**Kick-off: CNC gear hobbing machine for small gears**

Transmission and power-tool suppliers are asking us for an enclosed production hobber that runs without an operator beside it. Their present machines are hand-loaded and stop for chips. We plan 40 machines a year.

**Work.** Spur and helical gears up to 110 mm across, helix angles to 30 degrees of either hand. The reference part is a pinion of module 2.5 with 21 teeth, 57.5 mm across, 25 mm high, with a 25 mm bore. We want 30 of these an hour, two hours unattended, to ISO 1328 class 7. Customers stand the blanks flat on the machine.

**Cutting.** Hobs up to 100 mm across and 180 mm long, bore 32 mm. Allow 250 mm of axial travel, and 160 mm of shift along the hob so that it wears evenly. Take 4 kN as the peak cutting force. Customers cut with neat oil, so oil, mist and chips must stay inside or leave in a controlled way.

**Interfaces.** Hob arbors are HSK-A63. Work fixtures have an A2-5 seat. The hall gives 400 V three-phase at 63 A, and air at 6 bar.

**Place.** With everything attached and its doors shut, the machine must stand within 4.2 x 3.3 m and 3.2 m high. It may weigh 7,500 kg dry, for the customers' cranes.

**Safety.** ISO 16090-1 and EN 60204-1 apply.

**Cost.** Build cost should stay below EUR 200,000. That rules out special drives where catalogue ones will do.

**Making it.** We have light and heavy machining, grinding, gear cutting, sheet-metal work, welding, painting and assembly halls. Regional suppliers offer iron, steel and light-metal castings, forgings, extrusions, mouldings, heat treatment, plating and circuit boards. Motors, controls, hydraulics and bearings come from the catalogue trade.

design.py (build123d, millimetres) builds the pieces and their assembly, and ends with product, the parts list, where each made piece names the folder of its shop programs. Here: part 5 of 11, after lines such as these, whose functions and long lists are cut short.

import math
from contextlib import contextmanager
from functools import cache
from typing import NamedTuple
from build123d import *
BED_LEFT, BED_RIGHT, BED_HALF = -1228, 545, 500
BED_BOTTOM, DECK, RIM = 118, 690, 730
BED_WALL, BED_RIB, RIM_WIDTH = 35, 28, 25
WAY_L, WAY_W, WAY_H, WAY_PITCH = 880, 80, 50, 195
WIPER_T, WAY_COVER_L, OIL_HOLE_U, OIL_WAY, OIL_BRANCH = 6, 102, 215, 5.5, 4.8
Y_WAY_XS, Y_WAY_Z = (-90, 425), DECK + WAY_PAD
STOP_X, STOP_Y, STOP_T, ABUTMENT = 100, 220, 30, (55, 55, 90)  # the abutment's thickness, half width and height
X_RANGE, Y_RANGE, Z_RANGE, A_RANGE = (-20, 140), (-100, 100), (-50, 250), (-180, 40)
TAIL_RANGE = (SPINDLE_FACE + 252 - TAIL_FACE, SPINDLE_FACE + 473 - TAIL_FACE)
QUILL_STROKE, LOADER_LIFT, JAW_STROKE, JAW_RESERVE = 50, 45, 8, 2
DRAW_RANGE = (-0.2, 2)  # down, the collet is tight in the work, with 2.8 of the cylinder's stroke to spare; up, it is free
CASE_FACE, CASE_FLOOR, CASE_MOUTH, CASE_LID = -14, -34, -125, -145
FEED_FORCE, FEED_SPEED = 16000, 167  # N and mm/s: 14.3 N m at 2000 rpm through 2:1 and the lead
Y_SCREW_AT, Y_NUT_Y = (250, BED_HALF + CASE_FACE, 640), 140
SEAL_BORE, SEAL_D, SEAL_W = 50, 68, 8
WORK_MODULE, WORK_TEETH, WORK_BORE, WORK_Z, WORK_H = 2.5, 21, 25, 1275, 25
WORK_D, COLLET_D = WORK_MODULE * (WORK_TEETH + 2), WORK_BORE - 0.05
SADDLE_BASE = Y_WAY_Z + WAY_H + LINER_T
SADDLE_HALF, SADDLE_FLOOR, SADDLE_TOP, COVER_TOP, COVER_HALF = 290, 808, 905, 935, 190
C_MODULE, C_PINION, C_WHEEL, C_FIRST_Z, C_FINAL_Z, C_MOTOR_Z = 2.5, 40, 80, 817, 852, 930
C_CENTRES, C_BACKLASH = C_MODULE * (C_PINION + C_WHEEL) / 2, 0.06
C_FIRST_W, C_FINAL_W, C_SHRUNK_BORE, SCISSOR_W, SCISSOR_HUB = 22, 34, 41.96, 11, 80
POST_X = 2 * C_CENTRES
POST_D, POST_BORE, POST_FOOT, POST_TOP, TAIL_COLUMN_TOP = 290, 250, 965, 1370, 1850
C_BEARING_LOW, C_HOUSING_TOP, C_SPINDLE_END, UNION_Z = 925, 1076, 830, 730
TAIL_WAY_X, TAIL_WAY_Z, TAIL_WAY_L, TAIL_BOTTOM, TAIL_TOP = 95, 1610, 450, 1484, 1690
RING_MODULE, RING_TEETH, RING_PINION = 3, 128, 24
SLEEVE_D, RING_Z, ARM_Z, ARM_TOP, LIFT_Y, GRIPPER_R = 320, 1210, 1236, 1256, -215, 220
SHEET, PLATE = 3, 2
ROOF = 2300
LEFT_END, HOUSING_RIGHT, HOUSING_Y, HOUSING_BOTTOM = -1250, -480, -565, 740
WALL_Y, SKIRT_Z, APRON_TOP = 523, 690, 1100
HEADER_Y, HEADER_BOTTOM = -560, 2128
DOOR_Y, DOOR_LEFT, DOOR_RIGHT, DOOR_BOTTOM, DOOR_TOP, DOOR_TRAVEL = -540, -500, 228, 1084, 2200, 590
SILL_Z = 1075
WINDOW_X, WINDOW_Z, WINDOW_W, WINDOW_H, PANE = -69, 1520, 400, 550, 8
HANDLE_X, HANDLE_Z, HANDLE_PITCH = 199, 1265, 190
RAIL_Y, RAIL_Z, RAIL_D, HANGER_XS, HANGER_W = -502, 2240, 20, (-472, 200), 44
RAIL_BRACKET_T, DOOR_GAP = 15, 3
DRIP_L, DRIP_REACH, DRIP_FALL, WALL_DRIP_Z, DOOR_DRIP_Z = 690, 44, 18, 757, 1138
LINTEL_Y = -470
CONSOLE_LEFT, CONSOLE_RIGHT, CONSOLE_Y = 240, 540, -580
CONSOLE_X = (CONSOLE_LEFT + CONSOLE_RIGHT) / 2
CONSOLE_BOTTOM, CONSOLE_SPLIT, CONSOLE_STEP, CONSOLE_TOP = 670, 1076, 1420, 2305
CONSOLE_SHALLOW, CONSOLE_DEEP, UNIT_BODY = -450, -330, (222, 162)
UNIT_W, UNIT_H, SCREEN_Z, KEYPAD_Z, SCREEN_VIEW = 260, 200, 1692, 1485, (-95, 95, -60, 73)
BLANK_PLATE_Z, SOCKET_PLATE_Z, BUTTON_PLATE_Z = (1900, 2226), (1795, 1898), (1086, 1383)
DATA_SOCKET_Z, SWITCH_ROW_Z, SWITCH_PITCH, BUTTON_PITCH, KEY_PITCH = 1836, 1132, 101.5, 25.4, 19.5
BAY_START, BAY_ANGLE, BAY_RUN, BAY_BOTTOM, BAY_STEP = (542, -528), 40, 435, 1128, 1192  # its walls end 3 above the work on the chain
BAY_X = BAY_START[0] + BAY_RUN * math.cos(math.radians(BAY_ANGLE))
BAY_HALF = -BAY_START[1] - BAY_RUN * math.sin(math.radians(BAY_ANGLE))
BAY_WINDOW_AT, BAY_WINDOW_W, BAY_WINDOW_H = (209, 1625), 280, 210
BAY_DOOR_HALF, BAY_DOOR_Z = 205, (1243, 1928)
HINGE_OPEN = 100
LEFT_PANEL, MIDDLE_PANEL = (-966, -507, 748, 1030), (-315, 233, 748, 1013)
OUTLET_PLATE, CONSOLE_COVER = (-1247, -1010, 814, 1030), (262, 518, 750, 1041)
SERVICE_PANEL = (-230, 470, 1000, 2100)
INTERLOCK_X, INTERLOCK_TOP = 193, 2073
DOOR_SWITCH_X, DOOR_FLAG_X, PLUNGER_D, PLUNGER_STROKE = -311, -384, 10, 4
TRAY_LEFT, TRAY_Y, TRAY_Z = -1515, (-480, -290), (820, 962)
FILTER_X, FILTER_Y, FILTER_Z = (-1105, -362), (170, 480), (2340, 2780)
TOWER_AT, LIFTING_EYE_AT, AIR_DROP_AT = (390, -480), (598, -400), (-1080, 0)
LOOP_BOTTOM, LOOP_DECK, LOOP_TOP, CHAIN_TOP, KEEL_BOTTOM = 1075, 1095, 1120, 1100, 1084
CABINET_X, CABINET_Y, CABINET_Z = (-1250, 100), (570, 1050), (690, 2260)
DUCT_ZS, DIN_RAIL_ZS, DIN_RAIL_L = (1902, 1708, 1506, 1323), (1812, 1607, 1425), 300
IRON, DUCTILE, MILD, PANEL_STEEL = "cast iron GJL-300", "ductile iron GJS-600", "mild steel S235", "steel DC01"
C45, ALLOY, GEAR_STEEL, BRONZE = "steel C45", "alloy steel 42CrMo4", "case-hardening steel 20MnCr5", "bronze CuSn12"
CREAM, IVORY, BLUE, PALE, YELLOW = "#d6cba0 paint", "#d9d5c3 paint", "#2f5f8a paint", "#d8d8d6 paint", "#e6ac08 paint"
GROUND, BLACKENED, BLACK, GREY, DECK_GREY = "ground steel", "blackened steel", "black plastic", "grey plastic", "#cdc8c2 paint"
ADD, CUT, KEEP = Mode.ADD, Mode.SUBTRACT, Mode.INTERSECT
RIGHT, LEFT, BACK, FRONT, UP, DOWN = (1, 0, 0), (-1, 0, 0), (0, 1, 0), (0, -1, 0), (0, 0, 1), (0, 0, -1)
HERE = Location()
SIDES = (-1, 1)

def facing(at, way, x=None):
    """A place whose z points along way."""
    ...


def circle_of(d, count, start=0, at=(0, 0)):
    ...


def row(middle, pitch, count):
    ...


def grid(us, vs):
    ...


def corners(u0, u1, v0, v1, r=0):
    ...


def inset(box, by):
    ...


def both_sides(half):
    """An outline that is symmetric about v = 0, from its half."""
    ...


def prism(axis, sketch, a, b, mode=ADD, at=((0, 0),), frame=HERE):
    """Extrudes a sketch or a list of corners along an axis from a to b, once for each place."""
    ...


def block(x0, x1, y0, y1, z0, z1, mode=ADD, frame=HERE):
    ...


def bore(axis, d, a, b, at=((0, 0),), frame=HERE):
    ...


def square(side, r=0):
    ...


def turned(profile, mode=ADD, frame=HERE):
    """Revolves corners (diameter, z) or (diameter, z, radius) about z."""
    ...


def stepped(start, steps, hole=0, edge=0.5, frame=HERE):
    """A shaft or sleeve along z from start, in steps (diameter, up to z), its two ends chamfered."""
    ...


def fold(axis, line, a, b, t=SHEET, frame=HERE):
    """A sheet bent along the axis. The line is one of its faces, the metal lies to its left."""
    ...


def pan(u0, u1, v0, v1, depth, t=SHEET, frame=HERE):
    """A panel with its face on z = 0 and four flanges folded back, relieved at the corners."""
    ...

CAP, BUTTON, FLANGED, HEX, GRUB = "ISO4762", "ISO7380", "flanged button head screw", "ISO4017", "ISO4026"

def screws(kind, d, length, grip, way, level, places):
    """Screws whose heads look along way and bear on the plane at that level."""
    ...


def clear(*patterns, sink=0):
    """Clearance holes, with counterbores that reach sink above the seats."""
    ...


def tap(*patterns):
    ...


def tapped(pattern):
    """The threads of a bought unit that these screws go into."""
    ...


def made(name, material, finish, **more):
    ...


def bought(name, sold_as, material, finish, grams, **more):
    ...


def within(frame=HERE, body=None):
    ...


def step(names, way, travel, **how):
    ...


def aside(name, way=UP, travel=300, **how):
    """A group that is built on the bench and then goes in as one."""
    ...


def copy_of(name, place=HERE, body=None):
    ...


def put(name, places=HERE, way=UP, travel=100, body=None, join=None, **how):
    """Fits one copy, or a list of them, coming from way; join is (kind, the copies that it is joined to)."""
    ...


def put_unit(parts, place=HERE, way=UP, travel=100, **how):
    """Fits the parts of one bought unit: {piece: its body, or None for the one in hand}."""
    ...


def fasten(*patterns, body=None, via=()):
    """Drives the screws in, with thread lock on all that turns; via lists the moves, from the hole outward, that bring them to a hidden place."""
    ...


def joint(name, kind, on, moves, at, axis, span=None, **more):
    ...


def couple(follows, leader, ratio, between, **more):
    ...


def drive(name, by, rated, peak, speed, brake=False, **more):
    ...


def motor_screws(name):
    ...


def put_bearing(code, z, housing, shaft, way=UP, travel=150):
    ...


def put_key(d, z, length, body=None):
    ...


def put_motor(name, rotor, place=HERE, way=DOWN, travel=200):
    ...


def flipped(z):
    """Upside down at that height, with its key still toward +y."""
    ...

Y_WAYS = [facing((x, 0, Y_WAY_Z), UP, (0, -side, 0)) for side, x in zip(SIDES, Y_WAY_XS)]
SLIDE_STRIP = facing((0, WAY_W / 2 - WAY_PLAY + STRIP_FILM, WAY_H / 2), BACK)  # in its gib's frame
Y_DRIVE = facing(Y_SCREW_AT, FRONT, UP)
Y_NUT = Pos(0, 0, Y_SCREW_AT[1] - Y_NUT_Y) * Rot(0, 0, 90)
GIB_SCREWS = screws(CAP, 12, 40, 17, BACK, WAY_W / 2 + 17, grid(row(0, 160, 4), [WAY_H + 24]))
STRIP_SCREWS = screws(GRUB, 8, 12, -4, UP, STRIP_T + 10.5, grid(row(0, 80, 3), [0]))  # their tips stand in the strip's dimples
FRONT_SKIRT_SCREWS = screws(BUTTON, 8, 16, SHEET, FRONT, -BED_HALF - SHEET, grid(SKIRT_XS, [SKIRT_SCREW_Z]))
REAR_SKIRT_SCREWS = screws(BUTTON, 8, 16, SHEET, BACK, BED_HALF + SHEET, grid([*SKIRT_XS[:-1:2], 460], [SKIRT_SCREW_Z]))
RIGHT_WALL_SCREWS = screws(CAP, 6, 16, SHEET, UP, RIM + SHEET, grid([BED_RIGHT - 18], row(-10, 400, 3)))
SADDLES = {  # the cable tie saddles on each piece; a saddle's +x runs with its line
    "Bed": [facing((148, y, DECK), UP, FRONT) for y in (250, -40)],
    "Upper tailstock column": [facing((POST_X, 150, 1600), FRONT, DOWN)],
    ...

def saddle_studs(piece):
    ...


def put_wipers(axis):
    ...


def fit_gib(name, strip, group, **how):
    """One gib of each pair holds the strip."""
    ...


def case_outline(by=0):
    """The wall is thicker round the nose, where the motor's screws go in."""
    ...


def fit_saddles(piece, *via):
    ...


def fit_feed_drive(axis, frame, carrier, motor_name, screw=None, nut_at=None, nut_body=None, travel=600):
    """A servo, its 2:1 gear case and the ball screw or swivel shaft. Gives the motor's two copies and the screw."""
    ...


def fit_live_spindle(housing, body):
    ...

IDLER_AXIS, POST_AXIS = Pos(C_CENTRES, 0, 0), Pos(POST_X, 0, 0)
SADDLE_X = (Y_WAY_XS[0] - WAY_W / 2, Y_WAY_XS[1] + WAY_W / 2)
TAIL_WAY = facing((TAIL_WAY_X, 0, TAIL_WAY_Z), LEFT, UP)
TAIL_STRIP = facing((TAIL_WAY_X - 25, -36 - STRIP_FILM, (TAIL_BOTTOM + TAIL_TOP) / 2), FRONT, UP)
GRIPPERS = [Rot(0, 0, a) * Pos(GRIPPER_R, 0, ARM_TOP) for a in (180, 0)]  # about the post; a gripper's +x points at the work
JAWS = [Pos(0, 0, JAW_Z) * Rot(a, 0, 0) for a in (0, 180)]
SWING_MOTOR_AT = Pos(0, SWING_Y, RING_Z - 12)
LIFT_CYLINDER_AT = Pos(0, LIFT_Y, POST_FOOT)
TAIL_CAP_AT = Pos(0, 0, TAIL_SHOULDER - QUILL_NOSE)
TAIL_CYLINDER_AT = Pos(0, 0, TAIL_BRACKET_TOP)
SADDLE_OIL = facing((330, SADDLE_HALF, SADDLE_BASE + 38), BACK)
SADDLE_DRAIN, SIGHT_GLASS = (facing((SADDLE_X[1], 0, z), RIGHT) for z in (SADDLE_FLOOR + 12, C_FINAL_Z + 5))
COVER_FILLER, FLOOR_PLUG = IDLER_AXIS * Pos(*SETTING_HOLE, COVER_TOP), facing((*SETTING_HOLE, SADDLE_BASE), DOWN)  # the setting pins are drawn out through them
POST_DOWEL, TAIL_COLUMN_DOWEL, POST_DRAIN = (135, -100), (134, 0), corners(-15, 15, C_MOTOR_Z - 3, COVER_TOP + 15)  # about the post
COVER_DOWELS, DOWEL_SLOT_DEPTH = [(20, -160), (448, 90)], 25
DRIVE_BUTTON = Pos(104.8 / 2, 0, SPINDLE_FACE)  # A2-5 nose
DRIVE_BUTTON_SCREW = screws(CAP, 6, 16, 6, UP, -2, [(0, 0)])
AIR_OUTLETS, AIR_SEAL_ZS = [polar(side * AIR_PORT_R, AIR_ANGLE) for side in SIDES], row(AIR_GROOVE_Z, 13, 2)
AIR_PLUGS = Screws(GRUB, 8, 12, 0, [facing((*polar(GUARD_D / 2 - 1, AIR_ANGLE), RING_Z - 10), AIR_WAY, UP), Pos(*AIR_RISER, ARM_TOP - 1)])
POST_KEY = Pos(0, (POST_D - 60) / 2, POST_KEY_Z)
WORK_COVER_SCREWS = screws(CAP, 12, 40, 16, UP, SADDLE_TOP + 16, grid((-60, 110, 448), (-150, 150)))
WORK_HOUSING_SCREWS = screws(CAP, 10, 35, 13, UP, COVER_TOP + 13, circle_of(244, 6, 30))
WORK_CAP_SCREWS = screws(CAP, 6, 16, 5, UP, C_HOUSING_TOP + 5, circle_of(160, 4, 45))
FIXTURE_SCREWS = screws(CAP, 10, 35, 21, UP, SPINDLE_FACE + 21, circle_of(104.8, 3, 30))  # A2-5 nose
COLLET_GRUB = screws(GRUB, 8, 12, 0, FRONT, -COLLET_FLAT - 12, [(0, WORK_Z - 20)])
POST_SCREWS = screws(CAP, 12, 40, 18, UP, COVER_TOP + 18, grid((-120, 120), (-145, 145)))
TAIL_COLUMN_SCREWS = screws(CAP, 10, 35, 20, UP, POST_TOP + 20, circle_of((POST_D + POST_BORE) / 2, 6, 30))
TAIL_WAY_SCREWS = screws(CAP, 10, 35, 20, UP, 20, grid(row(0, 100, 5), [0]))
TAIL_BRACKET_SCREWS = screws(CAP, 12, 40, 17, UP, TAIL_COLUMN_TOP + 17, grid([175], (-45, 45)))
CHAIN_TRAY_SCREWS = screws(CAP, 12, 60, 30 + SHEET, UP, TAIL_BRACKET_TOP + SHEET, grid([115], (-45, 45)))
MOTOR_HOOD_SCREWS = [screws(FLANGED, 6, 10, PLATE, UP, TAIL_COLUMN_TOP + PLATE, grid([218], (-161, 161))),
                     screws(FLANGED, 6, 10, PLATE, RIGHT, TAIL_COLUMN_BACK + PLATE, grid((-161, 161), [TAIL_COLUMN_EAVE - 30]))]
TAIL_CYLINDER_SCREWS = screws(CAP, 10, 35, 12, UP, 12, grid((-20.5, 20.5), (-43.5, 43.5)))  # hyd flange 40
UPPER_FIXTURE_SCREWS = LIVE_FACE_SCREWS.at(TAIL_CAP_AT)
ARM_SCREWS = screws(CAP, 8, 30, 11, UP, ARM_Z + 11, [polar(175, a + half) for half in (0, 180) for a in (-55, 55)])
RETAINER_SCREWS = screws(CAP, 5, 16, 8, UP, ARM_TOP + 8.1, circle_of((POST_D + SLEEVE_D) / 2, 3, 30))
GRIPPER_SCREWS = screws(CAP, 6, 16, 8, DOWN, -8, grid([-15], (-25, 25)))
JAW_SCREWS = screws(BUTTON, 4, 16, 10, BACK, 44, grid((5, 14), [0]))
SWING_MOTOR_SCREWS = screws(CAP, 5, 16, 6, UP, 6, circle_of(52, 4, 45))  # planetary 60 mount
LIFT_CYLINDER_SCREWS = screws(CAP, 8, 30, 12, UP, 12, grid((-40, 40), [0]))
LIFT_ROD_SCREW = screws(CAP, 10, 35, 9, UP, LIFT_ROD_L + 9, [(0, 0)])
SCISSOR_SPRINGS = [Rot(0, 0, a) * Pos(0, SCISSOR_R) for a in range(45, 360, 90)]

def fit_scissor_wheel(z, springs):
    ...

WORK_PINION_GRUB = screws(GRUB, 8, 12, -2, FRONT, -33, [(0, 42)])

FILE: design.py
@made("Gripper jaw", ALLOY, "steel")
def make_gripper_jaw():
    """A change part for each size of work: a shallow vee that meets it before the finger's stroke ends."""
    centre, flank = POST_X - GRIPPER_R, math.radians(15)
    apex = WORK_D / 2 / math.cos(flank) + JAW_STROKE - JAW_RESERVE
    lip = apex - 13 * math.tan(flank)
    with BuildPart() as jaw:
        prism("z", [(0.5, 34), (centre - 22, 34), (centre - 13, lip), (centre, apex), (centre + 13, lip), (centre + 13, 40), (centre, 44), (0.5, 44)], -10, 10)
        clear(JAW_SCREWS)
    return jaw.part


def fit_work_spindle():
    with aside("work spindle unit", UP, 260):
        put("Work spindle housing")
        with within(body="work spindle"), aside("work spindle"):
            put("Work spindle")
            with within(body="work head"), aside("work spindle cap", DOWN, 300):
                put("Work nose seal", flipped(C_HOUSING_TOP + 12.5), DOWN, join=("press", put("Work spindle cap")))
            for z in (C_HOUSING_TOP - 24, C_HOUSING_TOP - 48):
                put_bearing(7018, z, "work head", "work spindle", DOWN, 280)
            put("Work inner spacer", Pos(0, 0, C_BEARING_LOW + 24), DOWN, 250)
            put("Work outer spacer", Pos(0, 0, C_BEARING_LOW + 24), DOWN, 250, "work head")
            put_bearing(7018, C_BEARING_LOW, "work head", "work spindle", DOWN)
            put("Lock nut M90", flipped(C_BEARING_LOW), DOWN, 120)
        fasten(WORK_CAP_SCREWS)
        with within(body="work spindle"):
            put_key(60, C_FINAL_Z + 4, 36)
            with aside("work spindle gear", DOWN, 100):
                gear = put("Work spindle gear", Pos(0, 0, C_FINAL_Z))
                fit_scissor_wheel(C_FINAL_Z + C_FINAL_W, SCISSOR_SPRINGS)
            put("Lock nut M60", flipped(C_FINAL_Z), DOWN)
            *cylinder, _ = put_unit({"Clamp cylinder body": None, "Clamp cylinder rod": "drawbar", "Clamp cylinder union": "work head"}, way=DOWN)
    fasten(WORK_HOUSING_SCREWS)
    with within(body="work spindle"):
        fit_plate("Drive button", DRIVE_BUTTON, DRIVE_BUTTON_SCREW)
        fixture = put("Work fixture")
        fasten(FIXTURE_SCREWS)
        put("Collet", Pos(0, 0, WORK_Z))
        fasten(COLLET_GRUB)
        put("Work drawbar", travel=500, body="drawbar")
        put("Work gear", Pos(0, 0, WORK_Z), travel=40, join=("rests", fixture))
    joint("c axis", "hinge", "work head", "work spindle", (0, 0, C_HOUSING_TOP - 24), UP)
    joint("drawbar", "slide", "work spindle", "drawbar", (0, 0, C_SPINDLE_END), UP, DRAW_RANGE)
    drive("drawbar", cylinder, 8000, 8200, 20)
    return gear


def fit_loader():
    joint("loader lift", "slide", "work head", "loader sleeve", (0, 0, RING_Z), UP, (0, LOADER_LIFT))
    joint("loader swing", "hinge", "loader sleeve", "loader arm", (0, 0, RING_Z + 13), UP, (0, 180), after={"tailstock": TAIL_RANGE[1], "loader lift": LOADER_LIFT})
    joint("swing motor", "hinge", "loader sleeve", "swing motor", tuple(SWING_MOTOR_AT.position), UP)
    cylinder = put_unit({"Lift cylinder body": None, "Lift cylinder rod": "loader sleeve"}, LIFT_CYLINDER_AT, UP, 450)
    fasten(LIFT_CYLINDER_SCREWS.at(LIFT_CYLINDER_AT))
    with within(POST_KEY):
        put_key(60, 0, 36)
    with within(body="loader sleeve"):
        with aside("loader sleeve", UP, 400):
            put("Loader sleeve")
            fasten(AIR_PLUGS)
            for z in AIR_SEAL_ZS:
                put("Air port seal", Pos(0, 0, z))
            motor = put_motor("Swing motor", "swing motor", SWING_MOTOR_AT)
            fasten(SWING_MOTOR_SCREWS.at(SWING_MOTOR_AT))
            pinion = put("Swing pinion", SWING_MOTOR_AT, body="swing motor", join=("press", motor[1]))
        fasten(LIFT_ROD_SCREW.at(LIFT_CYLINDER_AT))
        with within(body="loader arm"), aside("loader arm", UP, 200):
            ring = put("Loader ring gear")
            put("Loader arm")
            fasten(ARM_SCREWS)
            for station, gripper in zip(("inner", "outer"), GRIPPERS):
                with within(gripper):
                    names = [f"{station} jaw {k}" for k in (1, 2)]
                    body, fingers = copy_of("Gripper body"), [copy_of("Gripper finger", jaw, name) for jaw, name in zip(JAWS, names)]
                    step([body, *fingers], UP, 60)
                    fasten(GRIPPER_SCREWS)
                    for jaw, name, finger in zip(JAWS, names, fingers):
                        with within(jaw, name):
                            put("Gripper jaw", way=BACK)
                            fasten(JAW_SCREWS)
                            joint(name, "slide", "loader arm", name, (-10, 20, 0), FRONT, (0, JAW_STROKE))
                            drive(name, [body, finger], 200, 240, 40)
        put("Loader retainer", travel=150)
        fasten(RETAINER_SCREWS)
    couple("swing motor", "loader swing", -RING_TEETH / RING_PINION, [pinion, ring])
    drive("loader lift", cylinder, 3800, 4000, 150)
    drive("loader swing", motor, 95, 180, 180)  # 1.27 N m through 85:1; the two O-rings take about 50


def fit_tailstock():
    with aside("tailstock column"):
        put("Upper tailstock column")
        fit_saddles("Upper tailstock column", (0, 0, 300))
        put("Tailstock way", TAIL_WAY, LEFT)
        fasten(TAIL_WAY_SCREWS.at(TAIL_WAY))
    fasten(TAIL_COLUMN_SCREWS.at(POST_AXIS))
    with within(body="tailstock"), aside("tailstock", UP, 580):
        put("Tailstock")
        put("Gib strip", TAIL_STRIP, travel=220)
        fasten(STRIP_SCREWS.at(TAIL_STRIP))
        with within(TAIL_CAP_AT):
            fit_live_spindle("tailstock", "tailstock spindle")
        put("Upper fixture", way=DOWN, body="tailstock spindle")
        fasten(UPPER_FIXTURE_SCREWS, body="tailstock spindle")
    put("Tailstock cylinder bracket")
    fasten(TAIL_BRACKET_SCREWS)
    put("Chain tray", DRAG_CHAINS["work head"].mouth)
    fasten(CHAIN_TRAY_SCREWS)
    cylinder = put_unit({"Tailstock cylinder body": None, "Tailstock cylinder rod": "tailstock"}, TAIL_CYLINDER_AT, UP, 250)
    fasten(TAIL_CYLINDER_SCREWS.at(TAIL_CYLINDER_AT))
    put("Work motor hood", way=RIGHT)
    fasten(*MOTOR_HOOD_SCREWS)
    joint("tailstock", "slide", "work head", "tailstock", (TAIL_WAY_X - 25, 0, TAIL_WAY_Z), UP, TAIL_RANGE)
    joint("tailstock spindle", "hinge", "tailstock", "tailstock spindle", (0, 0, TAIL_BOTTOM + 13), UP)
    drive("tailstock", cylinder, 3000, 3140, 100)  # at the reduced 25 bar


def fit_work_head():
    joint("y axis", "slide", "frame", "work head", (sum(Y_WAY_XS) / 2, 0, SADDLE_BASE), BACK, Y_RANGE)
    with within(body="work head"):
        with aside("work head", UP, 200):
            head = put("Work head")
            put("Way liner", [way * Pos(0, 0, WAY_H) for way in Y_WAYS], DOWN, 200, join=("glue", head))
            put_wipers("y")
            put("Oil meter", SADDLE_OIL, BACK)
            put("Shaft seal", flipped(SADDLE_BASE + 2 + SEAL_W), travel=200, join=("press", head))
            put("Cover dowel", [Pos(*at, SADDLE_TOP - 18) for at in COVER_DOWELS], join=("press", head))
            fasten(screws(GRUB, 8, 12, 0, RIGHT, SADDLE_X[1], [(OIL_HOLE_U, SADDLE_OIL.position.Z)]))
        for way in Y_WAYS:
            with within(way):
                hooked_in = [(0, 23, 0), (0, 0, 200)]
                if way is Y_WAYS[0]:
                    put("Slide gib", path=hooked_in)
                else:
                    fit_gib("Slide gib", SLIDE_STRIP, "y gib", path=hooked_in)
                fasten(GIB_SCREWS, via=[(0, 20, 0), (-850, 0, 0)])
        put("Oil plug", SADDLE_DRAIN, RIGHT)
        put("Sight glass", SIGHT_GLASS, RIGHT)
    y_motor, _ = fit_feed_drive("y", Y_DRIVE, "frame", "Feed servo", "Axial", Y_NUT, "work head")
    drive("y axis", y_motor, FEED_FORCE, 3 * FEED_FORCE, FEED_SPEED)
    with within(body="work head"):
        with within(IDLER_AXIS, "work pinion"), aside("work pinion shaft", UP, 150):
            shaft = put("Work pinion shaft")
            put_key(42, SADDLE_FLOOR + 4, 32)
            with aside("work first wheel", DOWN, 100):
                wheel = put("Work first wheel", Pos(0, 0, C_FIRST_Z), join=("press", shaft))
                fit_scissor_wheel(C_FIRST_Z + C_FIRST_W, SCISSOR_SPRINGS[::2])
            put_bearing(7008, SADDLE_FLOOR - 15, "work head", "work pinion", DOWN)
            put_bearing(7008, SADDLE_TOP, "work head", "work pinion")
        cover = put("Work head cover")
        fasten(WORK_COVER_SCREWS)
        gear = fit_work_spindle()
        put("Oil plug", FLOOR_PLUG, path=[(0, 0, -30), (0, -260, 0), (0, 0, 300)])
        with within(POST_AXIS):
            with aside("work motor and pinion", UP, 150):
                motor = put_motor("Work motor", "work motor", flipped(C_MOTOR_Z))
                pinion = put("Work motor pinion", Pos(0, 0, C_FIRST_Z), DOWN, body="work motor", join=("press", motor[1]))
                fasten(WORK_PINION_GRUB.at(Pos(0, 0, C_FIRST_Z)), body="work motor")
            fasten(motor_screws("Work motor").at(flipped(C_MOTOR_Z)))
            put("Oil plug", POST_AXIS.inverse() * COVER_FILLER)
            put("Cover dowel", Pos(*POST_DOWEL, COVER_TOP - 18), join=("press", cover))
            put("Cover dowel", Pos(*TAIL_COLUMN_DOWEL, POST_TOP - 20), join=("press", put("Lower tailstock column", travel=400)))
            fasten(POST_SCREWS)
            fit_loader()
        fit_tailstock()
    joint("work pinion", "hinge", "work head", "work pinion", (C_CENTRES, 0, C_FINAL_Z), UP)
    joint("work motor", "hinge", "work head", "work motor", (POST_X, 0, C_MOTOR_Z), UP)
    couple("work pinion", "c axis", -C_WHEEL / C_PINION, [shaft, gear])
    couple("work motor", "work pinion", -C_WHEEL / C_PINION, [pinion, wheel])
    drive("c axis", motor, 130, 190, 9000)  # 35 N m through 4:1; 1500 rpm


# ======== Enclosure, door and console ========

def front_plane(y):
    """A frame on a face that looks at the operator: x to the right, y up, z out."""
    return facing((0, y, 0), FRONT)


def rim_places(box, edge, top, bottom, sides=0):
    """Places along the rim of a plate: so many in its top and bottom rows, and on each side between them."""
    u0, u1, v0, v1 = inset(box, edge)
    places = [(u, v) for v, count in ((v1, top), (v0, bottom)) for u in row((u0 + u1) / 2, (u1 - u0) / (count - 1), count)]
    return places + grid((u0, u1), row((v0 + v1) / 2, (v1 - v0) / (sides + 1), sides))


def plate_screws(d, places, t=PLATE):
    return screws(FLANGED if d == 6 else BUTTON, d, 10 if d == 6 else 8, t, UP, t, places)


def cover_plate(box, pattern, t=PLATE):
    prism("z", corners(*box, 3), 0, t)
    clear(pattern)


def opening(box, edge, frame, *patterns):
    """The hole behind a plate, and the threads for its screws."""
    prism("z", corners(*inset(box, edge), 6), -SHEET, 0, CUT, frame=frame)
    tap(*(p.at(frame) for p in patterns))


def around(at, width, height):
    return at[0] - width / 2, at[0] + width / 2, at[1] - height / 2, at[1] + height / 2


HOUSING_FACE, APRON_FACE, HEADER_FACE, DOOR_FACE, CONSOLE_FACE = (front_plane(y) for y in (HOUSING_Y, -WALL_Y, HEADER_Y, DOOR_Y, CONSOLE_Y))
PEDESTAL_FACE = front_plane(CONSOLE_Y + 6)
LEFT_FACE = facing((LEFT_END, 0, 0), LEFT, FRONT)
BAY_FACE = Pos(*BAY_START) * Rot(0, 0, BAY_ANGLE) * front_plane(0)
REAR_BAY_FACE = Pos(BAY_X, BAY_HALF) * Rot(0, 0, 180 - BAY_ANGLE) * front_plane(0)
BAY_END_FACE = facing((BAY_X, 0, 0), RIGHT)
EAVES = ROOF - SHEET
ROOF_FRONT = DOOR_Y + 10
BAY_PANEL = (30, 338, BAY_BOTTOM, 1490)
WINDOW = around((WINDOW_X, WINDOW_Z), WINDOW_W, WINDOW_H)
BAY_WINDOW = around(BAY_WINDOW_AT, BAY_WINDOW_W, BAY_WINDOW_H)
BLANK_PLATE, SOCKET_PLATE, BUTTON_PLATE = ((CONSOLE_X - UNIT_W / 2 - 1, CONSOLE_X + UNIT_W / 2 + 1, *z) for z in (BLANK_PLATE_Z, SOCKET_PLATE_Z, BUTTON_PLATE_Z))
SCREEN_AT, KEYPAD_AT = (CONSOLE_FACE * Pos(CONSOLE_X, z) for z in (SCREEN_Z, KEYPAD_Z))
DATA_SOCKET_AT = Pos(CONSOLE_X, DATA_SOCKET_Z, PLATE)
SERVICE_SOCKET_AT, MAINS_SOCKET_AT = Pos(-1170, 922, PLATE), Pos(-1075, 922, PLATE)
SERVICE_BOX_D, MAINS_BOX_D, BACK_BOX_END = 31, 43, -66
SWITCH_ROW = grid(row(CONSOLE_X, SWITCH_PITCH, 3), [SWITCH_ROW_Z])
BUTTON_COLUMNS = row(CONSOLE_X - 1, BUTTON_PITCH, 9)
BUTTONS = {"Green": [*grid(BUTTON_COLUMNS[:3], [1345]), (BUTTON_COLUMNS[0], 1256)],
           "Red": grid(BUTTON_COLUMNS[:3], [1345 - KEY_PITCH]),
           "Yellow": [(BUTTON_COLUMNS[2], 1256), (BUTTON_COLUMNS[5], 1345)],
           "White": [*grid(BUTTON_COLUMNS[6:], [1345]), (BUTTON_COLUMNS[5], 1345 - KEY_PITCH), *grid([*BUTTON_COLUMNS[:5], BUTTON_COLUMNS[6]], [1290]),
                     (BUTTON_COLUMNS[1], 1256), *grid([BUTTON_COLUMNS[4]], (1256, 1220)), (BUTTON_COLUMNS[2], 1186)]}
JOG_KEYS_AT, JOG_ROWS = Pos(480, 1241.5, PLATE), 7
JOG_KEYS = around((0, 0), 2 * KEY_PITCH, JOG_ROWS * KEY_PITCH)

HANDLE_FEET = grid([HANDLE_X], row(HANDLE_Z, HANDLE_PITCH, 2))
HANGERS = [Pos(x, 0, 0) for x in HANGER_XS]
RAIL_X = (HANGER_XS[0] - HANGER_W / 2 - DOOR_TRAVEL - (CONSOLE_LEFT - DOOR_RIGHT) - RAIL_BRACKET_T, CONSOLE_LEFT - 1)
RAIL_BRACKETS = [Pos(x, RAIL_Y, RAIL_Z) for x in (RAIL_X[0] + RAIL_BRACKET_T / 2, (sum(HANGER_XS) - DOOR_TRAVEL) / 2, RAIL_X[1] - RAIL_BRACKET_T / 2)]  # no hanger passes the middle one
RAIL_STOP_AT = facing((RAIL_BRACKET_T / 2, -6, -30), RIGHT)  # on its bracket
WALL_DRIPS = {side: [Pos(x, side * (WALL_Y - SHEET), WALL_DRIP_Z) * Rot(0, 0, 90 + 90 * side) for x in row(middle, DRIP_L, 2)]
              for side, middle in zip(SIDES, (CONSOLE_LEFT - DRIP_L, LEFT_END + 5 + DRIP_L))}
DOOR_DRIP = Pos(DOOR_LEFT + 16 + DRIP_L / 2, DOOR_Y + SHEET, DOOR_DRIP_Z)
BUFFER_AT = facing((CONSOLE_LEFT, DOOR_Y + 3, 1442), LEFT)
INTERLOCK_AT = front_plane(DOOR_Y - 9) * Pos(INTERLOCK_X, INTERLOCK_TOP)
CONSOLE_GLANDS = [facing((CONSOLE_LEFT, CONSOLE_Y + 23, 1839), LEFT), facing((383, CONSOLE_Y + 42, CONSOLE_BOTTOM), DOWN)]
SWITCH_GLAND_AT = Pos(CONSOLE_LEFT + 45, CONSOLE_DEEP + 130, ROOF)
CONSOLE_RAIL_AT = front_plane(CONSOLE_DEEP - SHEET) * Pos(CONSOLE_X, sum(BLANK_PLATE_Z) / 2) * Rot(0, 0, 90)
DOOR_SWITCH_AT = front_plane(DOOR_Y + 24) * Pos(DOOR_SWITCH_X, ROOF + 36)
BAY_SENSOR_AT = BAY_END_FACE * Pos(BAY_DOOR_HALF - 65, BAY_DOOR_Z[1] - 35, -SHEET)
SADDLES["Bay wall"] = [facing((BAY_X - SHEET, -150, 2200), LEFT, FRONT)]
LAMP_AT = Pos(-100, -330, EAVES)
LUBE_PUMP_AT = facing((320, WALL_Y, 1100), BACK, LEFT)
GRIPPER_VALVE_AT = facing((480, WALL_Y, 900), BACK)
ENTRIES = {"servo": facing((-700, WALL_Y, 810), BACK), "back": facing((-700, CABINET_Y[0] + SHEET, 810), BACK), "hose": facing((320, WALL_Y, 980), BACK),
           "side": facing((CABINET_X[1], sum(CABINET_Y) / 2 + 30, 1150), RIGHT, FRONT), "console": facing((CONSOLE_LEFT + 45, CONSOLE_DEEP, 2080), BACK, UP)}
ENTRY_WINDOW, ENTRY_HOLES = around((0, 0), 356, 36), [*zip(row(0, 36, 10), (12, 16, 12, 12, 16, 8, 16, 16, 6.5, 8)), (-72, 16)]
TIE_BAR_Y, TIE_BAR_Z, TIE_PITCH = WALL_Y - SHEET - 12, 1080, 40
AIR_UNIT_AT, AIR_PIPE_AT = Pos(-1420, sum(TRAY_Y) / 2, TRAY_Z[0] + PLATE), Pos(12, -10)
AIR_HOLE, OIL_GLAND_AT = (sum(TRAY_Y) / 2 - 25, TRAY_Z[0] + PLATE + 30), facing((LEFT_END, 433, 1050), LEFT)
FILTER_MID_Y = sum(FILTER_Y) / 2
DUCT_SPIGOT = 45
TAGS = {"Type plate": ("Front housing", HOUSING_FACE * Pos(-726, 2083), 230, 232),
        "Lubrication plate": ("Header cover", HEADER_FACE * Pos(93, 2214), 88, 118),
        "Notice plate": ("Header cover", HEADER_FACE * Pos(193, 2211), 42, 48),
        "Diagram plate": ("Bay wall", BAY_FACE * Pos(94, 1820), 102, 100),
        "Warning plate": ("Bay wall", BAY_FACE * Pos(222, 1793), 106, 50)}  # what it is screwed to, place, width, height


def tag_screws(name):
    width, height = TAGS[name][2:]
    return plate_screws(4, rim_places(around((0, 0), width, height), 6, 2, 2) if width > 50 else grid(row(0, width - 12, 2), [0]), 1)


def tap_for_tags(piece, frame=HERE):
    tap(*(tag_screws(name).at(frame.inverse() * place) for name, (on, place, _, _) in TAGS.items() if on == piece))


LEFT_PANEL_SCREWS = plate_screws(6, rim_places(LEFT_PANEL, 13, 3, 5))
MIDDLE_PANEL_SCREWS = plate_screws(6, rim_places(MIDDLE_PANEL, 13, 3, 5))
OUTLET_PLATE_SCREWS = plate_screws(6, rim_places(OUTLET_PLATE, 11, 2, 2))
CONSOLE_COVER_SCREWS = plate_screws(6, rim_places(CONSOLE_COVER, 13, 2, 2))
SERVICE_PANEL_SCREWS = plate_screws(6, rim_places(SERVICE_PANEL, 13, 2, 2, 1))
BAY_PANEL_SCREWS = plate_screws(6, [*grid((43, 327), row(1349, 129, 3)), (185, 1478)])
BAY_DOOR_SCREWS = screws(CAP, 5, 30, 24, UP, 24, grid((11 - BAY_DOOR_HALF, BAY_DOOR_HALF - 11), row(sum(BAY_DOOR_Z) / 2, 300, 3)))
BLANK_PLATE_SCREWS = plate_screws(4, rim_places(BLANK_PLATE, 6, 3, 3, 1))
SOCKET_PLATE_SCREWS = plate_screws(4, rim_places(SOCKET_PLATE, 6, 2, 3))
BUTTON_PLATE_SCREWS = plate_screws(4, rim_places(BUTTON_PLATE, 6, 3, 3, 1))
UNIT_SCREWS = screws(BUTTON, 4, 16, 10, UP, 10, grid((-120, 120), (-82, 82)))
HEADER_SCREWS = plate_screws(6, [*grid(row(-122, 323, 3), [2285]), *grid((-462, 222), [2153])], SHEET).at(Pos(0, 0, -SHEET))
DATA_SOCKET_SCREWS = plate_screws(4, grid((-65, 65), (-16, 16)), 4)
SERVICE_SOCKET_SCREWS = plate_screws(4, grid((-35, 35), (-16, 16)), 4)
MAINS_SOCKET_SCREWS = plate_screws(4, grid((-21, 21), (-21, 21)), 4)
HANDLE_SCREWS = screws(BUTTON, 8, 16, SHEET, DOWN, -SHEET, HANDLE_FEET)
HANGER_SCREWS = screws(BUTTON, 8, 16, SHEET, UP, 0, grid((-13, 13), [DOOR_TOP - 25])).at(DOOR_FACE)
RAIL_BRACKET_SCREWS = screws(CAP, 6, 16, SHEET, BACK, LINTEL_Y - RAIL_Y + SHEET, grid([0], (-30, 30)))
RAIL_GRUB = screws(GRUB, 8, 12, 0, FRONT, -RAIL_D / 2 - 12, [(0, 0)])
INTERLOCK_SCREWS = screws(CAP, 5, 16, 10, UP, 10, grid((-15, 15), [-125]))
INTERLOCK_BRACKET_SCREWS = screws(FLANGED, 6, 10, SHEET, LEFT, CONSOLE_LEFT - SHEET, grid([CONSOLE_Y + 16], (1900, 2045)))
DOOR_SWITCH_SCREWS = screws(CAP, 5, 30, 25, UP, 25, grid([-30], (-14, 14)))
ROOF_SCREWS = screws(FLANGED, 6, 10, SHEET, UP, ROOF, [*grid(row(-510, 690, 3), [LINTEL_Y + 25]), *grid(row(-355, 840, 3), [WALL_Y - 22]), *grid([LEFT_END + 22], (-200, 200))])
TOWER_SCREWS = screws(BUTTON, 4, 16, 10, UP, 10, circle_of(54, 4, 45))
FILTER_SCREWS = screws(FLANGED, 6, 10, 4, UP, ROOF + 4, grid((FILTER_X[0] + 100, FILTER_X[1] - 100), (FILTER_Y[0] - 45, FILTER_Y[0] - 20)))
LAMP_SCREWS = screws(FLANGED, 6, 10, 4, DOWN, -4, grid((-215, 215), [0]))
TRAY_SCREWS = screws(FLANGED, 6, 10, PLATE, LEFT, LEFT_END - PLATE, grid((TRAY_Y[0] + 30, TRAY_Y[1] - 30), (TRAY_Z[0] + 40, TRAY_Z[1] - 25)))
AIR_UNIT_SCREWS = screws(FLANGED, 6, 10, PLATE, DOWN, -PLATE, grid((-45, 45), [0]))
STRUT_SCREWS = screws(FLANGED, 6, 10, 5, UP, ROOF + 5, grid([AIR_DROP_AT[0]], (AIR_DROP_AT[1] + 18, AIR_DROP_AT[1] + 92)))
TRACK_SCREWS = screws(BUTTON, 4, 8, 3, UP, SILL_Z + 3, grid(row(-100, 300, 3), [-WALL_Y - 9]))
BAY_TAIL_SCREWS = screws(FLANGED, 6, 10, SHEET, BACK, WALL_Y + SHEET, grid([CONSOLE_RIGHT - 25], row(1720, 520, 3)))
SWITCH_BRACKET_SCREWS = screws(FLANGED, 6, 10, SHEET, BACK, SHEET - 36, grid((-25, 30), [-22]))
TONGUE_SCREWS = screws(BUTTON, 4, 8, SHEET, UP, -6, grid((-60, -50), [-16]))
LUBE_PUMP_SCREWS = plate_screws(6, grid((-111, 111), [162]), 4)
AIR_VALVE_SCREWS = screws(CAP, 5, 30, 20, UP, 20, grid((-20, 20), [0]))
HINGE_SCREW = screws(FLANGED, 6, 10, SHEET, RIGHT, -10, [(-18, -15)])
LOCK_TONGUE_Z, LOCK_SQUARE, LOCK_RAMP, LOCK_SLOPE = (-30.1, -27.1), 8.1, 2.2, 30
LOCK_SCREW = screws(BUTTON, 5, 8, 0, DOWN, LOCK_TONGUE_Z[0], [(0, 0)])
DOOR_PANE_SCREWS = screws(BUTTON, 5, 8, PLATE, DOWN, -SHEET - PANE - PLATE, rim_places(WINDOW, -22, 2, 2, 1))


@made("Front housing", PANEL_STEEL, CREAM)
def make_front_housing():
    with BuildPart() as housing:
        pan(LEFT_END, HOUSING_RIGHT, HOUSING_BOTTOM, ROOF, -HOUSING_Y - WALL_Y, frame=HOUSING_FACE)
        block(HOUSING_RIGHT - SHEET, HOUSING_RIGHT, DOOR_Y - 6, 0, SILL_Z - 20, ROOF, CUT)  # the door's way in
        block(LEFT_END + SHEET, HOUSING_RIGHT, DOOR_Y - 6, 0, EAVES, ROOF, CUT)
        opening(LEFT_PANEL, 28, HOUSING_FACE, LEFT_PANEL_SCREWS)
        opening(OUTLET_PLATE, 28, HOUSING_FACE, OUTLET_PLATE_SCREWS)
        tap_for_tags("Front housing")
    return housing.part


def skirt_line(top):
    """The inner face of the front wall: screwed to the bed's rim, and joggled out above it."""
    return [(-BED_HALF, SKIRT_Z), (-BED_HALF, RIM + SHEET), (SHEET - WALL_Y, RIM + SHEET), (SHEET - WALL_Y, top)]


@made("Apron", PANEL_STEEL, CREAM)
def make_apron():
    with BuildPart() as apron:
        fold("x", skirt_line(APRON_TOP), LEFT_END + SHEET, CONSOLE_LEFT)
        block(LEFT_END, BED_LEFT + 8, -WALL_Y, 0, SKIRT_Z, HOUSING_BOTTOM, CUT)
        opening(MIDDLE_PANEL, 28, APRON_FACE, MIDDLE_PANEL_SCREWS)
        opening(LEFT_PANEL, 28, APRON_FACE)
        for place, d in ((SERVICE_SOCKET_AT, SERVICE_BOX_D), (MAINS_SOCKET_AT, MAINS_BOX_D)):
            bore("z", d + 2, -2 * SHEET, 0, frame=APRON_FACE * place)
        clear(FRONT_SKIRT_SCREWS)
    return apron.part


@made("Left wall", PANEL_STEEL, CREAM)
def make_left_wall():
    with BuildPart() as wall:
        fold("y", [(LEFT_END + 40, EAVES), (LEFT_END, EAVES), (LEFT_END, RIM), (LEFT_END + 40, RIM)], -WALL_Y, WALL_Y)
        for y0, y1 in ((-WALL_Y, LINTEL_Y + 45), (WALL_Y - 45, WALL_Y)):
            block(LEFT_END, LEFT_END + 40, y0, y1, EAVES - 7, EAVES, CUT)
        prism("x", corners(-25, 25, RIM, RIM + 7), LEFT_END, LEFT_END + 40, CUT, [(-WALL_Y, 0), (WALL_Y, 0)])
        block(LEFT_END + 18, LEFT_END + 40, *row(STOP_Y, 2 * ABUTMENT[1] + 8, 2), RIM, RIM + SHEET, CUT)
        opening(SERVICE_PANEL, 28, LEFT_FACE, SERVICE_PANEL_SCREWS)
        bore("x", 36, LEFT_END, LEFT_END + SHEET, [AIR_HOLE])
        bore("z", 40, -SHEET, 0, frame=OIL_GLAND_AT)
        tap(TRAY_SCREWS, ROOF_SCREWS, saddle_studs("Left wall"))
    return wall.part


@made("Rear wall", PANEL_STEEL, CREAM)
def make_rear_wall():
    with BuildPart() as wall:
        fold("x", [(BED_HALF + SHEET, SKIRT_Z), (BED_HALF + SHEET, RIM), (WALL_Y, RIM), (WALL_Y, EAVES), (WALL_Y - 40, EAVES)], LEFT_END + SHEET, CONSOLE_RIGHT)
        prism("z", case_outline(2.5), CASE_MOUTH, 0, CUT, frame=Y_DRIVE)  # it closes round the shift gear case
        for half, top in ((145, SKIRT_Z + 7), (104, RIM + 10)):
            block(Y_SCREW_AT[0] - half, Y_SCREW_AT[0] + half, 0, WALL_Y, SKIRT_Z, top, CUT)
        block(CONSOLE_RIGHT - 8, CONSOLE_RIGHT, 0, WALL_Y, SKIRT_Z, RIM + 7, CUT)
        clear(REAR_SKIRT_SCREWS)
        entry_window(ENTRIES["servo"])
        entry_window(ENTRIES["hose"])
        tap(ROOF_SCREWS, BAY_TAIL_SCREWS, LUBE_PUMP_SCREWS.at(LUBE_PUMP_AT), AIR_VALVE_SCREWS.at(GRIPPER_VALVE_AT), CABLE_DUCT_SCREWS, saddle_studs("Rear wall"))
    return wall.part


def entry_window(frame):
    block(*ENTRY_WINDOW, -SHEET, 0, CUT, frame)


@bought("Cable entry plate", "snap-in cable entry plate 372 x 52 with eleven grommets", "PA6", BLACK, 260)
def make_cable_entry_plate():
    with BuildPart() as plate:
        prism("z", corners(*inset(ENTRY_WINDOW, -8), 6), 0, 8)
        block(*ENTRY_WINDOW, -8, 0)
        prism("x", [(-18.5, -SHEET), (18.5, -SHEET), (18, -8), (-18, -8)], -150, 150)  # snap catches
        for x, d in ENTRY_HOLES:
            bore("z", d + 0.2, -8, 8, [(x, 0)])
    return plate.part


@made("Cable tie bar", MILD, CREAM)
def make_cable_tie_bar():
    left, right, wall = LEFT_END + 100, CONSOLE_RIGHT - 140, WALL_Y - SHEET
    with BuildPart() as bar:
        fold("z", [(right + 45, wall), (right, wall), (right - 15, TIE_BAR_Y + 4), (left + 15, TIE_BAR_Y + 4), (left, wall), (left - 45, wall)], -15, 15, 4)
        prism("y", corners(7, TIE_PITCH - 7, -9, 9), TIE_BAR_Y, wall, CUT, grid(range(left + 30, right - 30, TIE_PITCH)[:-1], [0]))
    return bar.part


@made("Right wall", PANEL_STEEL, CREAM)
def make_right_wall():
    with BuildPart() as wall:
        fold("y", [(BED_RIGHT - RIM_WIDTH - 5, RIM), (CONSOLE_RIGHT, RIM), (CONSOLE_RIGHT, LOOP_TOP)], -BED_HALF, WALL_Y - SHEET - 1)
        block(0, BED_RIGHT, BED_HALF - 1, WALL_Y, RIM, RIM + 10, CUT)
        block(BED_RIGHT - RIM_WIDTH, BED_RIGHT, -BED_HALF, CONSOLE_SHALLOW + 1, CONSOLE_SPLIT - 1, LOOP_TOP, CUT)
        clear(RIGHT_WALL_SCREWS)
        tap(saddle_studs("Right wall"))
    return wall.part


@made("Lintel", PANEL_STEEL, CREAM)
def make_lintel():
    with BuildPart() as lintel:
        fold("x", [(LINTEL_Y + 42, EAVES), (LINTEL_Y, EAVES), (LINTEL_Y, HEADER_BOTTOM + 20), (LINTEL_Y + 42, HEADER_BOTTOM + 20)], LEFT_END + SHEET, CONSOLE_LEFT)
        clear(RAIL_BRACKET_SCREWS.at(*RAIL_BRACKETS))
        tap(ROOF_SCREWS)
    return lintel.part


@made("Header frame", MILD, CREAM)
def make_header_frame():
    box = (HOUSING_RIGHT, CONSOLE_LEFT, HEADER_BOTTOM + 7, ROOF - 7)
    with BuildPart() as frame:
        block(*box, -SHEET - 8, -SHEET)
        prism("z", corners(*inset(box, 35), 10), -SHEET - 8, 0, CUT)
        for _, plate, width, height in (TAGS["Lubrication plate"], TAGS["Notice plate"]):
            prism("z", corners(*around((0, 0), width, height), 5), -SHEET - 8, 0, CUT, frame=HEADER_FACE.inverse() * plate)  # clears the plate's screws
        tap(HEADER_SCREWS)
    return frame.part


@made("Header cover", PANEL_STEEL, IVORY)
def make_header_cover():
    depth = DOOR_Y - HEADER_Y - 2
    with BuildPart() as cover:
        fold("x", [(ROOF, -depth), (ROOF, 0), (HEADER_BOTTOM, 0), (HEADER_BOTTOM, -depth)], HOUSING_RIGHT + 2, CONSOLE_LEFT - 2)
        clear(HEADER_SCREWS)
        tap_for_tags("Header cover", HEADER_FACE)
    return cover.part


@made("Door sill", MILD, CREAM)
def make_door_sill():
    with BuildPart() as sill:
        block(DOOR_LEFT - DOOR_TRAVEL - 20, CONSOLE_LEFT, -WALL_Y - 20, -WALL_Y, SILL_Z - 18, SILL_Z)
        tap(TRACK_SCREWS)
    return sill.part


@made("Door track", "UHMW-PE", BLACK)
def make_door_track():
    with BuildPart() as track:
        prism("x", [(DOOR_Y - 5, SILL_Z), (-WALL_Y, SILL_Z), (-WALL_Y, DOOR_BOTTOM - DOOR_GAP), (DOOR_Y - 0.3, DOOR_BOTTOM - DOOR_GAP), (DOOR_Y - 0.3, DOOR_BOTTOM + 5), (DOOR_Y - 5, DOOR_BOTTOM + 5, 2)],
              -441, CONSOLE_LEFT - 2)
        clear(TRACK_SCREWS, sink=15)
    return track.part


@made("Door jamb", MILD, IVORY)
def make_door_jamb():
    with BuildPart() as jamb:
        block(CONSOLE_LEFT - 30, CONSOLE_LEFT, 1.5 - WALL_Y, SHEET + 1.5 - WALL_Y, APRON_TOP, HEADER_BOTTOM + 15)
    return jamb.part


@made("Console", PANEL_STEEL, IVORY)
def make_console():
    with BuildPart() as console:
        fold("z", [(CONSOLE_LEFT, CONSOLE_DEEP), (CONSOLE_LEFT, CONSOLE_Y), (CONSOLE_RIGHT, CONSOLE_Y), (CONSOLE_RIGHT, CONSOLE_DEEP)], CONSOLE_SPLIT, CONSOLE_TOP - SHEET)
        block(CONSOLE_LEFT, CONSOLE_RIGHT, CONSOLE_SHALLOW, 0, CONSOLE_SPLIT, CONSOLE_STEP, CUT)  # the loader swings past
        for box, pattern in ((BLANK_PLATE, BLANK_PLATE_SCREWS), (SOCKET_PLATE, SOCKET_PLATE_SCREWS), (BUTTON_PLATE, BUTTON_PLATE_SCREWS)):
            opening(box, 12, CONSOLE_FACE, pattern)
        for unit in (SCREEN_AT, KEYPAD_AT):
            opening(around((0, 0), UNIT_W, UNIT_H), 17, unit, UNIT_SCREWS)
        bore("z", 16, -SHEET, 0, frame=CONSOLE_GLANDS[0])
        bore("z", 6, -SHEET, 0, frame=BUFFER_AT)
        tap(INTERLOCK_BRACKET_SCREWS)
    return console.part


@made("Console back", PANEL_STEEL, IVORY)
def make_console_back():
    with BuildPart() as back:
        fold("x", [(-BED_HALF, CONSOLE_BOTTOM), (-BED_HALF, CONSOLE_SPLIT), (CONSOLE_SHALLOW, CONSOLE_SPLIT), (CONSOLE_SHALLOW, CONSOLE_STEP), (CONSOLE_DEEP, CONSOLE_STEP),
                   (CONSOLE_DEEP, CONSOLE_TOP - SHEET)], CONSOLE_LEFT + SHEET, CONSOLE_RIGHT - SHEET)
        block(CONSOLE_LEFT, CONSOLE_LEFT + SHEET, -BED_HALF - SHEET, -BED_HALF, CONSOLE_BOTTOM, CONSOLE_SPLIT - 4)
        entry_window(ENTRIES["console"])
        tap(strip_screws(DIN_RAIL_L, 1).at(CONSOLE_RAIL_AT))
    return back.part


@made("Console top", PANEL_STEEL, IVORY)
def make_console_top():
    with BuildPart() as top:
        prism("z", [(CONSOLE_LEFT, CONSOLE_Y, 6), (CONSOLE_RIGHT, CONSOLE_Y, 6), (CONSOLE_RIGHT, CONSOLE_DEEP), (CONSOLE_LEFT, CONSOLE_DEEP)], CONSOLE_TOP - SHEET, CONSOLE_TOP)
        bore("z", 18, ROOF, CONSOLE_TOP, [TOWER_AT])
        tap(TOWER_SCREWS.at(Pos(*TOWER_AT, CONSOLE_TOP)))
    return top.part


@made("Console pedestal", PANEL_STEEL, CREAM)
def make_console_pedestal():
    with BuildPart() as pedestal:
        pan(CONSOLE_LEFT, CONSOLE_RIGHT, CONSOLE_BOTTOM, CONSOLE_SPLIT, -CONSOLE_Y - 6 - BED_HALF - SHEET, frame=PEDESTAL_FACE)
        opening(CONSOLE_COVER, 28, PEDESTAL_FACE, CONSOLE_COVER_SCREWS)
        bore("z", 16, -SHEET, 0, frame=CONSOLE_GLANDS[1])
        prism("z", corners(*around((CONSOLE_X, CONSOLE_Y + 45), 160, 36), 10), CONSOLE_SPLIT - SHEET, CONSOLE_SPLIT, CUT)  # cable way
    return pedestal.part


@made("Pedestal ledge", MILD, CREAM)
def make_pedestal_ledge():
    with BuildPart() as ledge:
        block(CONSOLE_LEFT, CONSOLE_RIGHT, CONSOLE_SPLIT - 32, CONSOLE_SPLIT - 2, 0, 10)
        chamfer(ledge.edges().group_by(Axis.Z)[-1], 2)
    return ledge.part


BAY_POST_SCREWS = plate_screws(6, grid([12], (1182, 1338, 1616, 1894, 2043, 2286)), SHEET).at(Pos(0, 0, -SHEET))


@made("Bay post", MILD, CREAM)
def make_bay_post():
    """Bevelled to lie against the console's side."""
    slope = math.tan(math.radians(BAY_ANGLE))
    edge = (CONSOLE_RIGHT - BAY_START[0]) / math.cos(math.radians(BAY_ANGLE))
    with BuildPart() as post:
        prism("y", [(edge + SHEET * slope, -SHEET), (32, -SHEET), (32, -SHEET - 8), (edge + (SHEET + 8) * slope, -SHEET - 8)], BAY_BOTTOM, EAVES)
        tap(BAY_POST_SCREWS)
    return post.part


@made("Bay wall", PANEL_STEEL, CREAM)
def make_bay_wall():
    tail = WALL_Y + SHEET
    tail_x = BAY_X - (tail - BAY_HALF) / math.tan(math.radians(BAY_ANGLE))
    with BuildPart() as wall:
        fold("z", [BAY_START, (BAY_X, -BAY_HALF), (BAY_X, BAY_HALF), (tail_x, tail), (CONSOLE_RIGHT - 45, tail)], BAY_BOTTOM, ROOF)
        block(BAY_X - 20, BAY_X, -WALL_Y, WALL_Y, BAY_BOTTOM, BAY_STEP, CUT)
        block(0, BAY_RUN - BAY_PANEL[1], BAY_BOTTOM, BAY_STEP, -SHEET, 0, CUT, REAR_BAY_FACE)
        block(BAY_PANEL[0] + 28, BAY_PANEL[1] - 26, BAY_BOTTOM, BAY_PANEL[3] - 28, -SHEET, 0, CUT, BAY_FACE)
        block(BAY_PANEL[0] + 28, BAY_RUN, BAY_BOTTOM, BAY_STEP, -SHEET, 0, CUT, BAY_FACE)
        prism("z", corners(*BAY_WINDOW, 35), -SHEET, 0, CUT, frame=BAY_FACE)
        opening((-BAY_DOOR_HALF, BAY_DOOR_HALF, *BAY_DOOR_Z), 20, BAY_END_FACE)
        prism("z", [(-20, 15), (-20, -20, 6), (20, -20, 6), (20, 15)], 0, SHEET, frame=BAY_SENSOR_AT)
        bore("z", 18, 0, SHEET, frame=BAY_SENSOR_AT)  # sensor M18 x 1
        clear(BAY_POST_SCREWS.at(BAY_FACE), BAY_TAIL_SCREWS)
        tap(BAY_PANEL_SCREWS.at(BAY_FACE), BAY_DOOR_SCREWS.at(BAY_END_FACE), saddle_studs("Bay wall"))
        tap_for_tags("Bay wall")
    return wall.part


def bay_corner(inward, run=BAY_RUN):
    """A point of the bay's plan, so far inside its outer face."""
    run -= inward * math.tan(math.radians(90 - BAY_ANGLE) / 2) * (run == BAY_RUN)
    return tuple((BAY_FACE * Pos(run, 0, -inward)).position)[:2]


@made("Bay skirt", PANEL_STEEL, IVORY)
def make_bay_skirt():
    with BuildPart() as skirt:
        fold("z", both_sides([bay_corner(0, BAY_PANEL[1] + 1), bay_corner(0)]), CHAIN_TOP + WORK_H + 3, BAY_STEP)
    return skirt.part


@made("Bay roof", PANEL_STEEL, CREAM)
def make_bay_roof():
    with BuildPart() as roof:
        prism("z", both_sides([bay_corner(SHEET, 6), (*bay_corner(SHEET), 4)]), EAVES, ROOF)
        bore("z", 13.5, EAVES, ROOF, [LIFTING_EYE_AT])
    return roof.part


@made("Bay door", PANEL_STEEL, CREAM)
def make_bay_door():
    """A fixed guard: its screws open only with a tool."""
    with BuildPart() as door:
        pan(-BAY_DOOR_HALF, BAY_DOOR_HALF, *BAY_DOOR_Z, 24, PLATE, Pos(0, 0, 24))
        clear(BAY_DOOR_SCREWS)
    return door.part


HINGE = f"cabinet hinge 60, barrel 16, stop at {HINGE_OPEN} degrees, one leaf to weld and one to screw"


@bought("Hinge pin half", HINGE, "steel", "black paint", 70)
def make_hinge_pin_half():
    with BuildPart() as half:
        stepped(-30, [(16, 0), (8, 30.2), (12, 33)])
        prism("z", [(0, -4), (0, 4), (-13, 4), (-13, -26), (-10, -26), (-10, -4)], -29, -1)
        prism("x", [(0, -10), (10.5, -10), (10.5, 12), (7.2, 12), (7.2, -0.5), (0, -0.5)], 4, 9, frame=Rot(0, 0, -HINGE_OPEN))  # stop
        clear(HINGE_SCREW)
    return half.part


@bought("Hinge eye half", HINGE, "steel", "black paint", 45)
def make_hinge_eye_half():
    with BuildPart() as half:
        stepped(0, [(16, 30)])
        block(-4, 4, 0, 11, 1, 29)
        bore("z", 8.1, 0, 30)
    return half.part


CAM_LOCK = "snap-in quarter-turn cabinet lock 22, square key, with detent"


@bought("Cam lock housing", CAM_LOCK, "zinc", "chrome", 40)
def make_cam_lock_housing():
    with BuildPart() as housing:
        stepped(-20, [(21.9, 0), (28, 4)], 12.1)
        turned([(20, -PLATE), (23, -PLATE), (21.9, -8), (20, -8)])  # spring catch
    return housing.part


@bought("Cam lock spindle", CAM_LOCK, "steel", "zinc steel", 38, threads=tapped(LOCK_SCREW))
def make_cam_lock_spindle():
    with BuildPart() as spindle:
        stepped(LOCK_TONGUE_Z[1], [(16, -20), (12, 4), (16, 6)])
        prism("z", square(8), LOCK_TONGUE_Z[0], 13)
        tap(LOCK_SCREW)
    return spindle.part
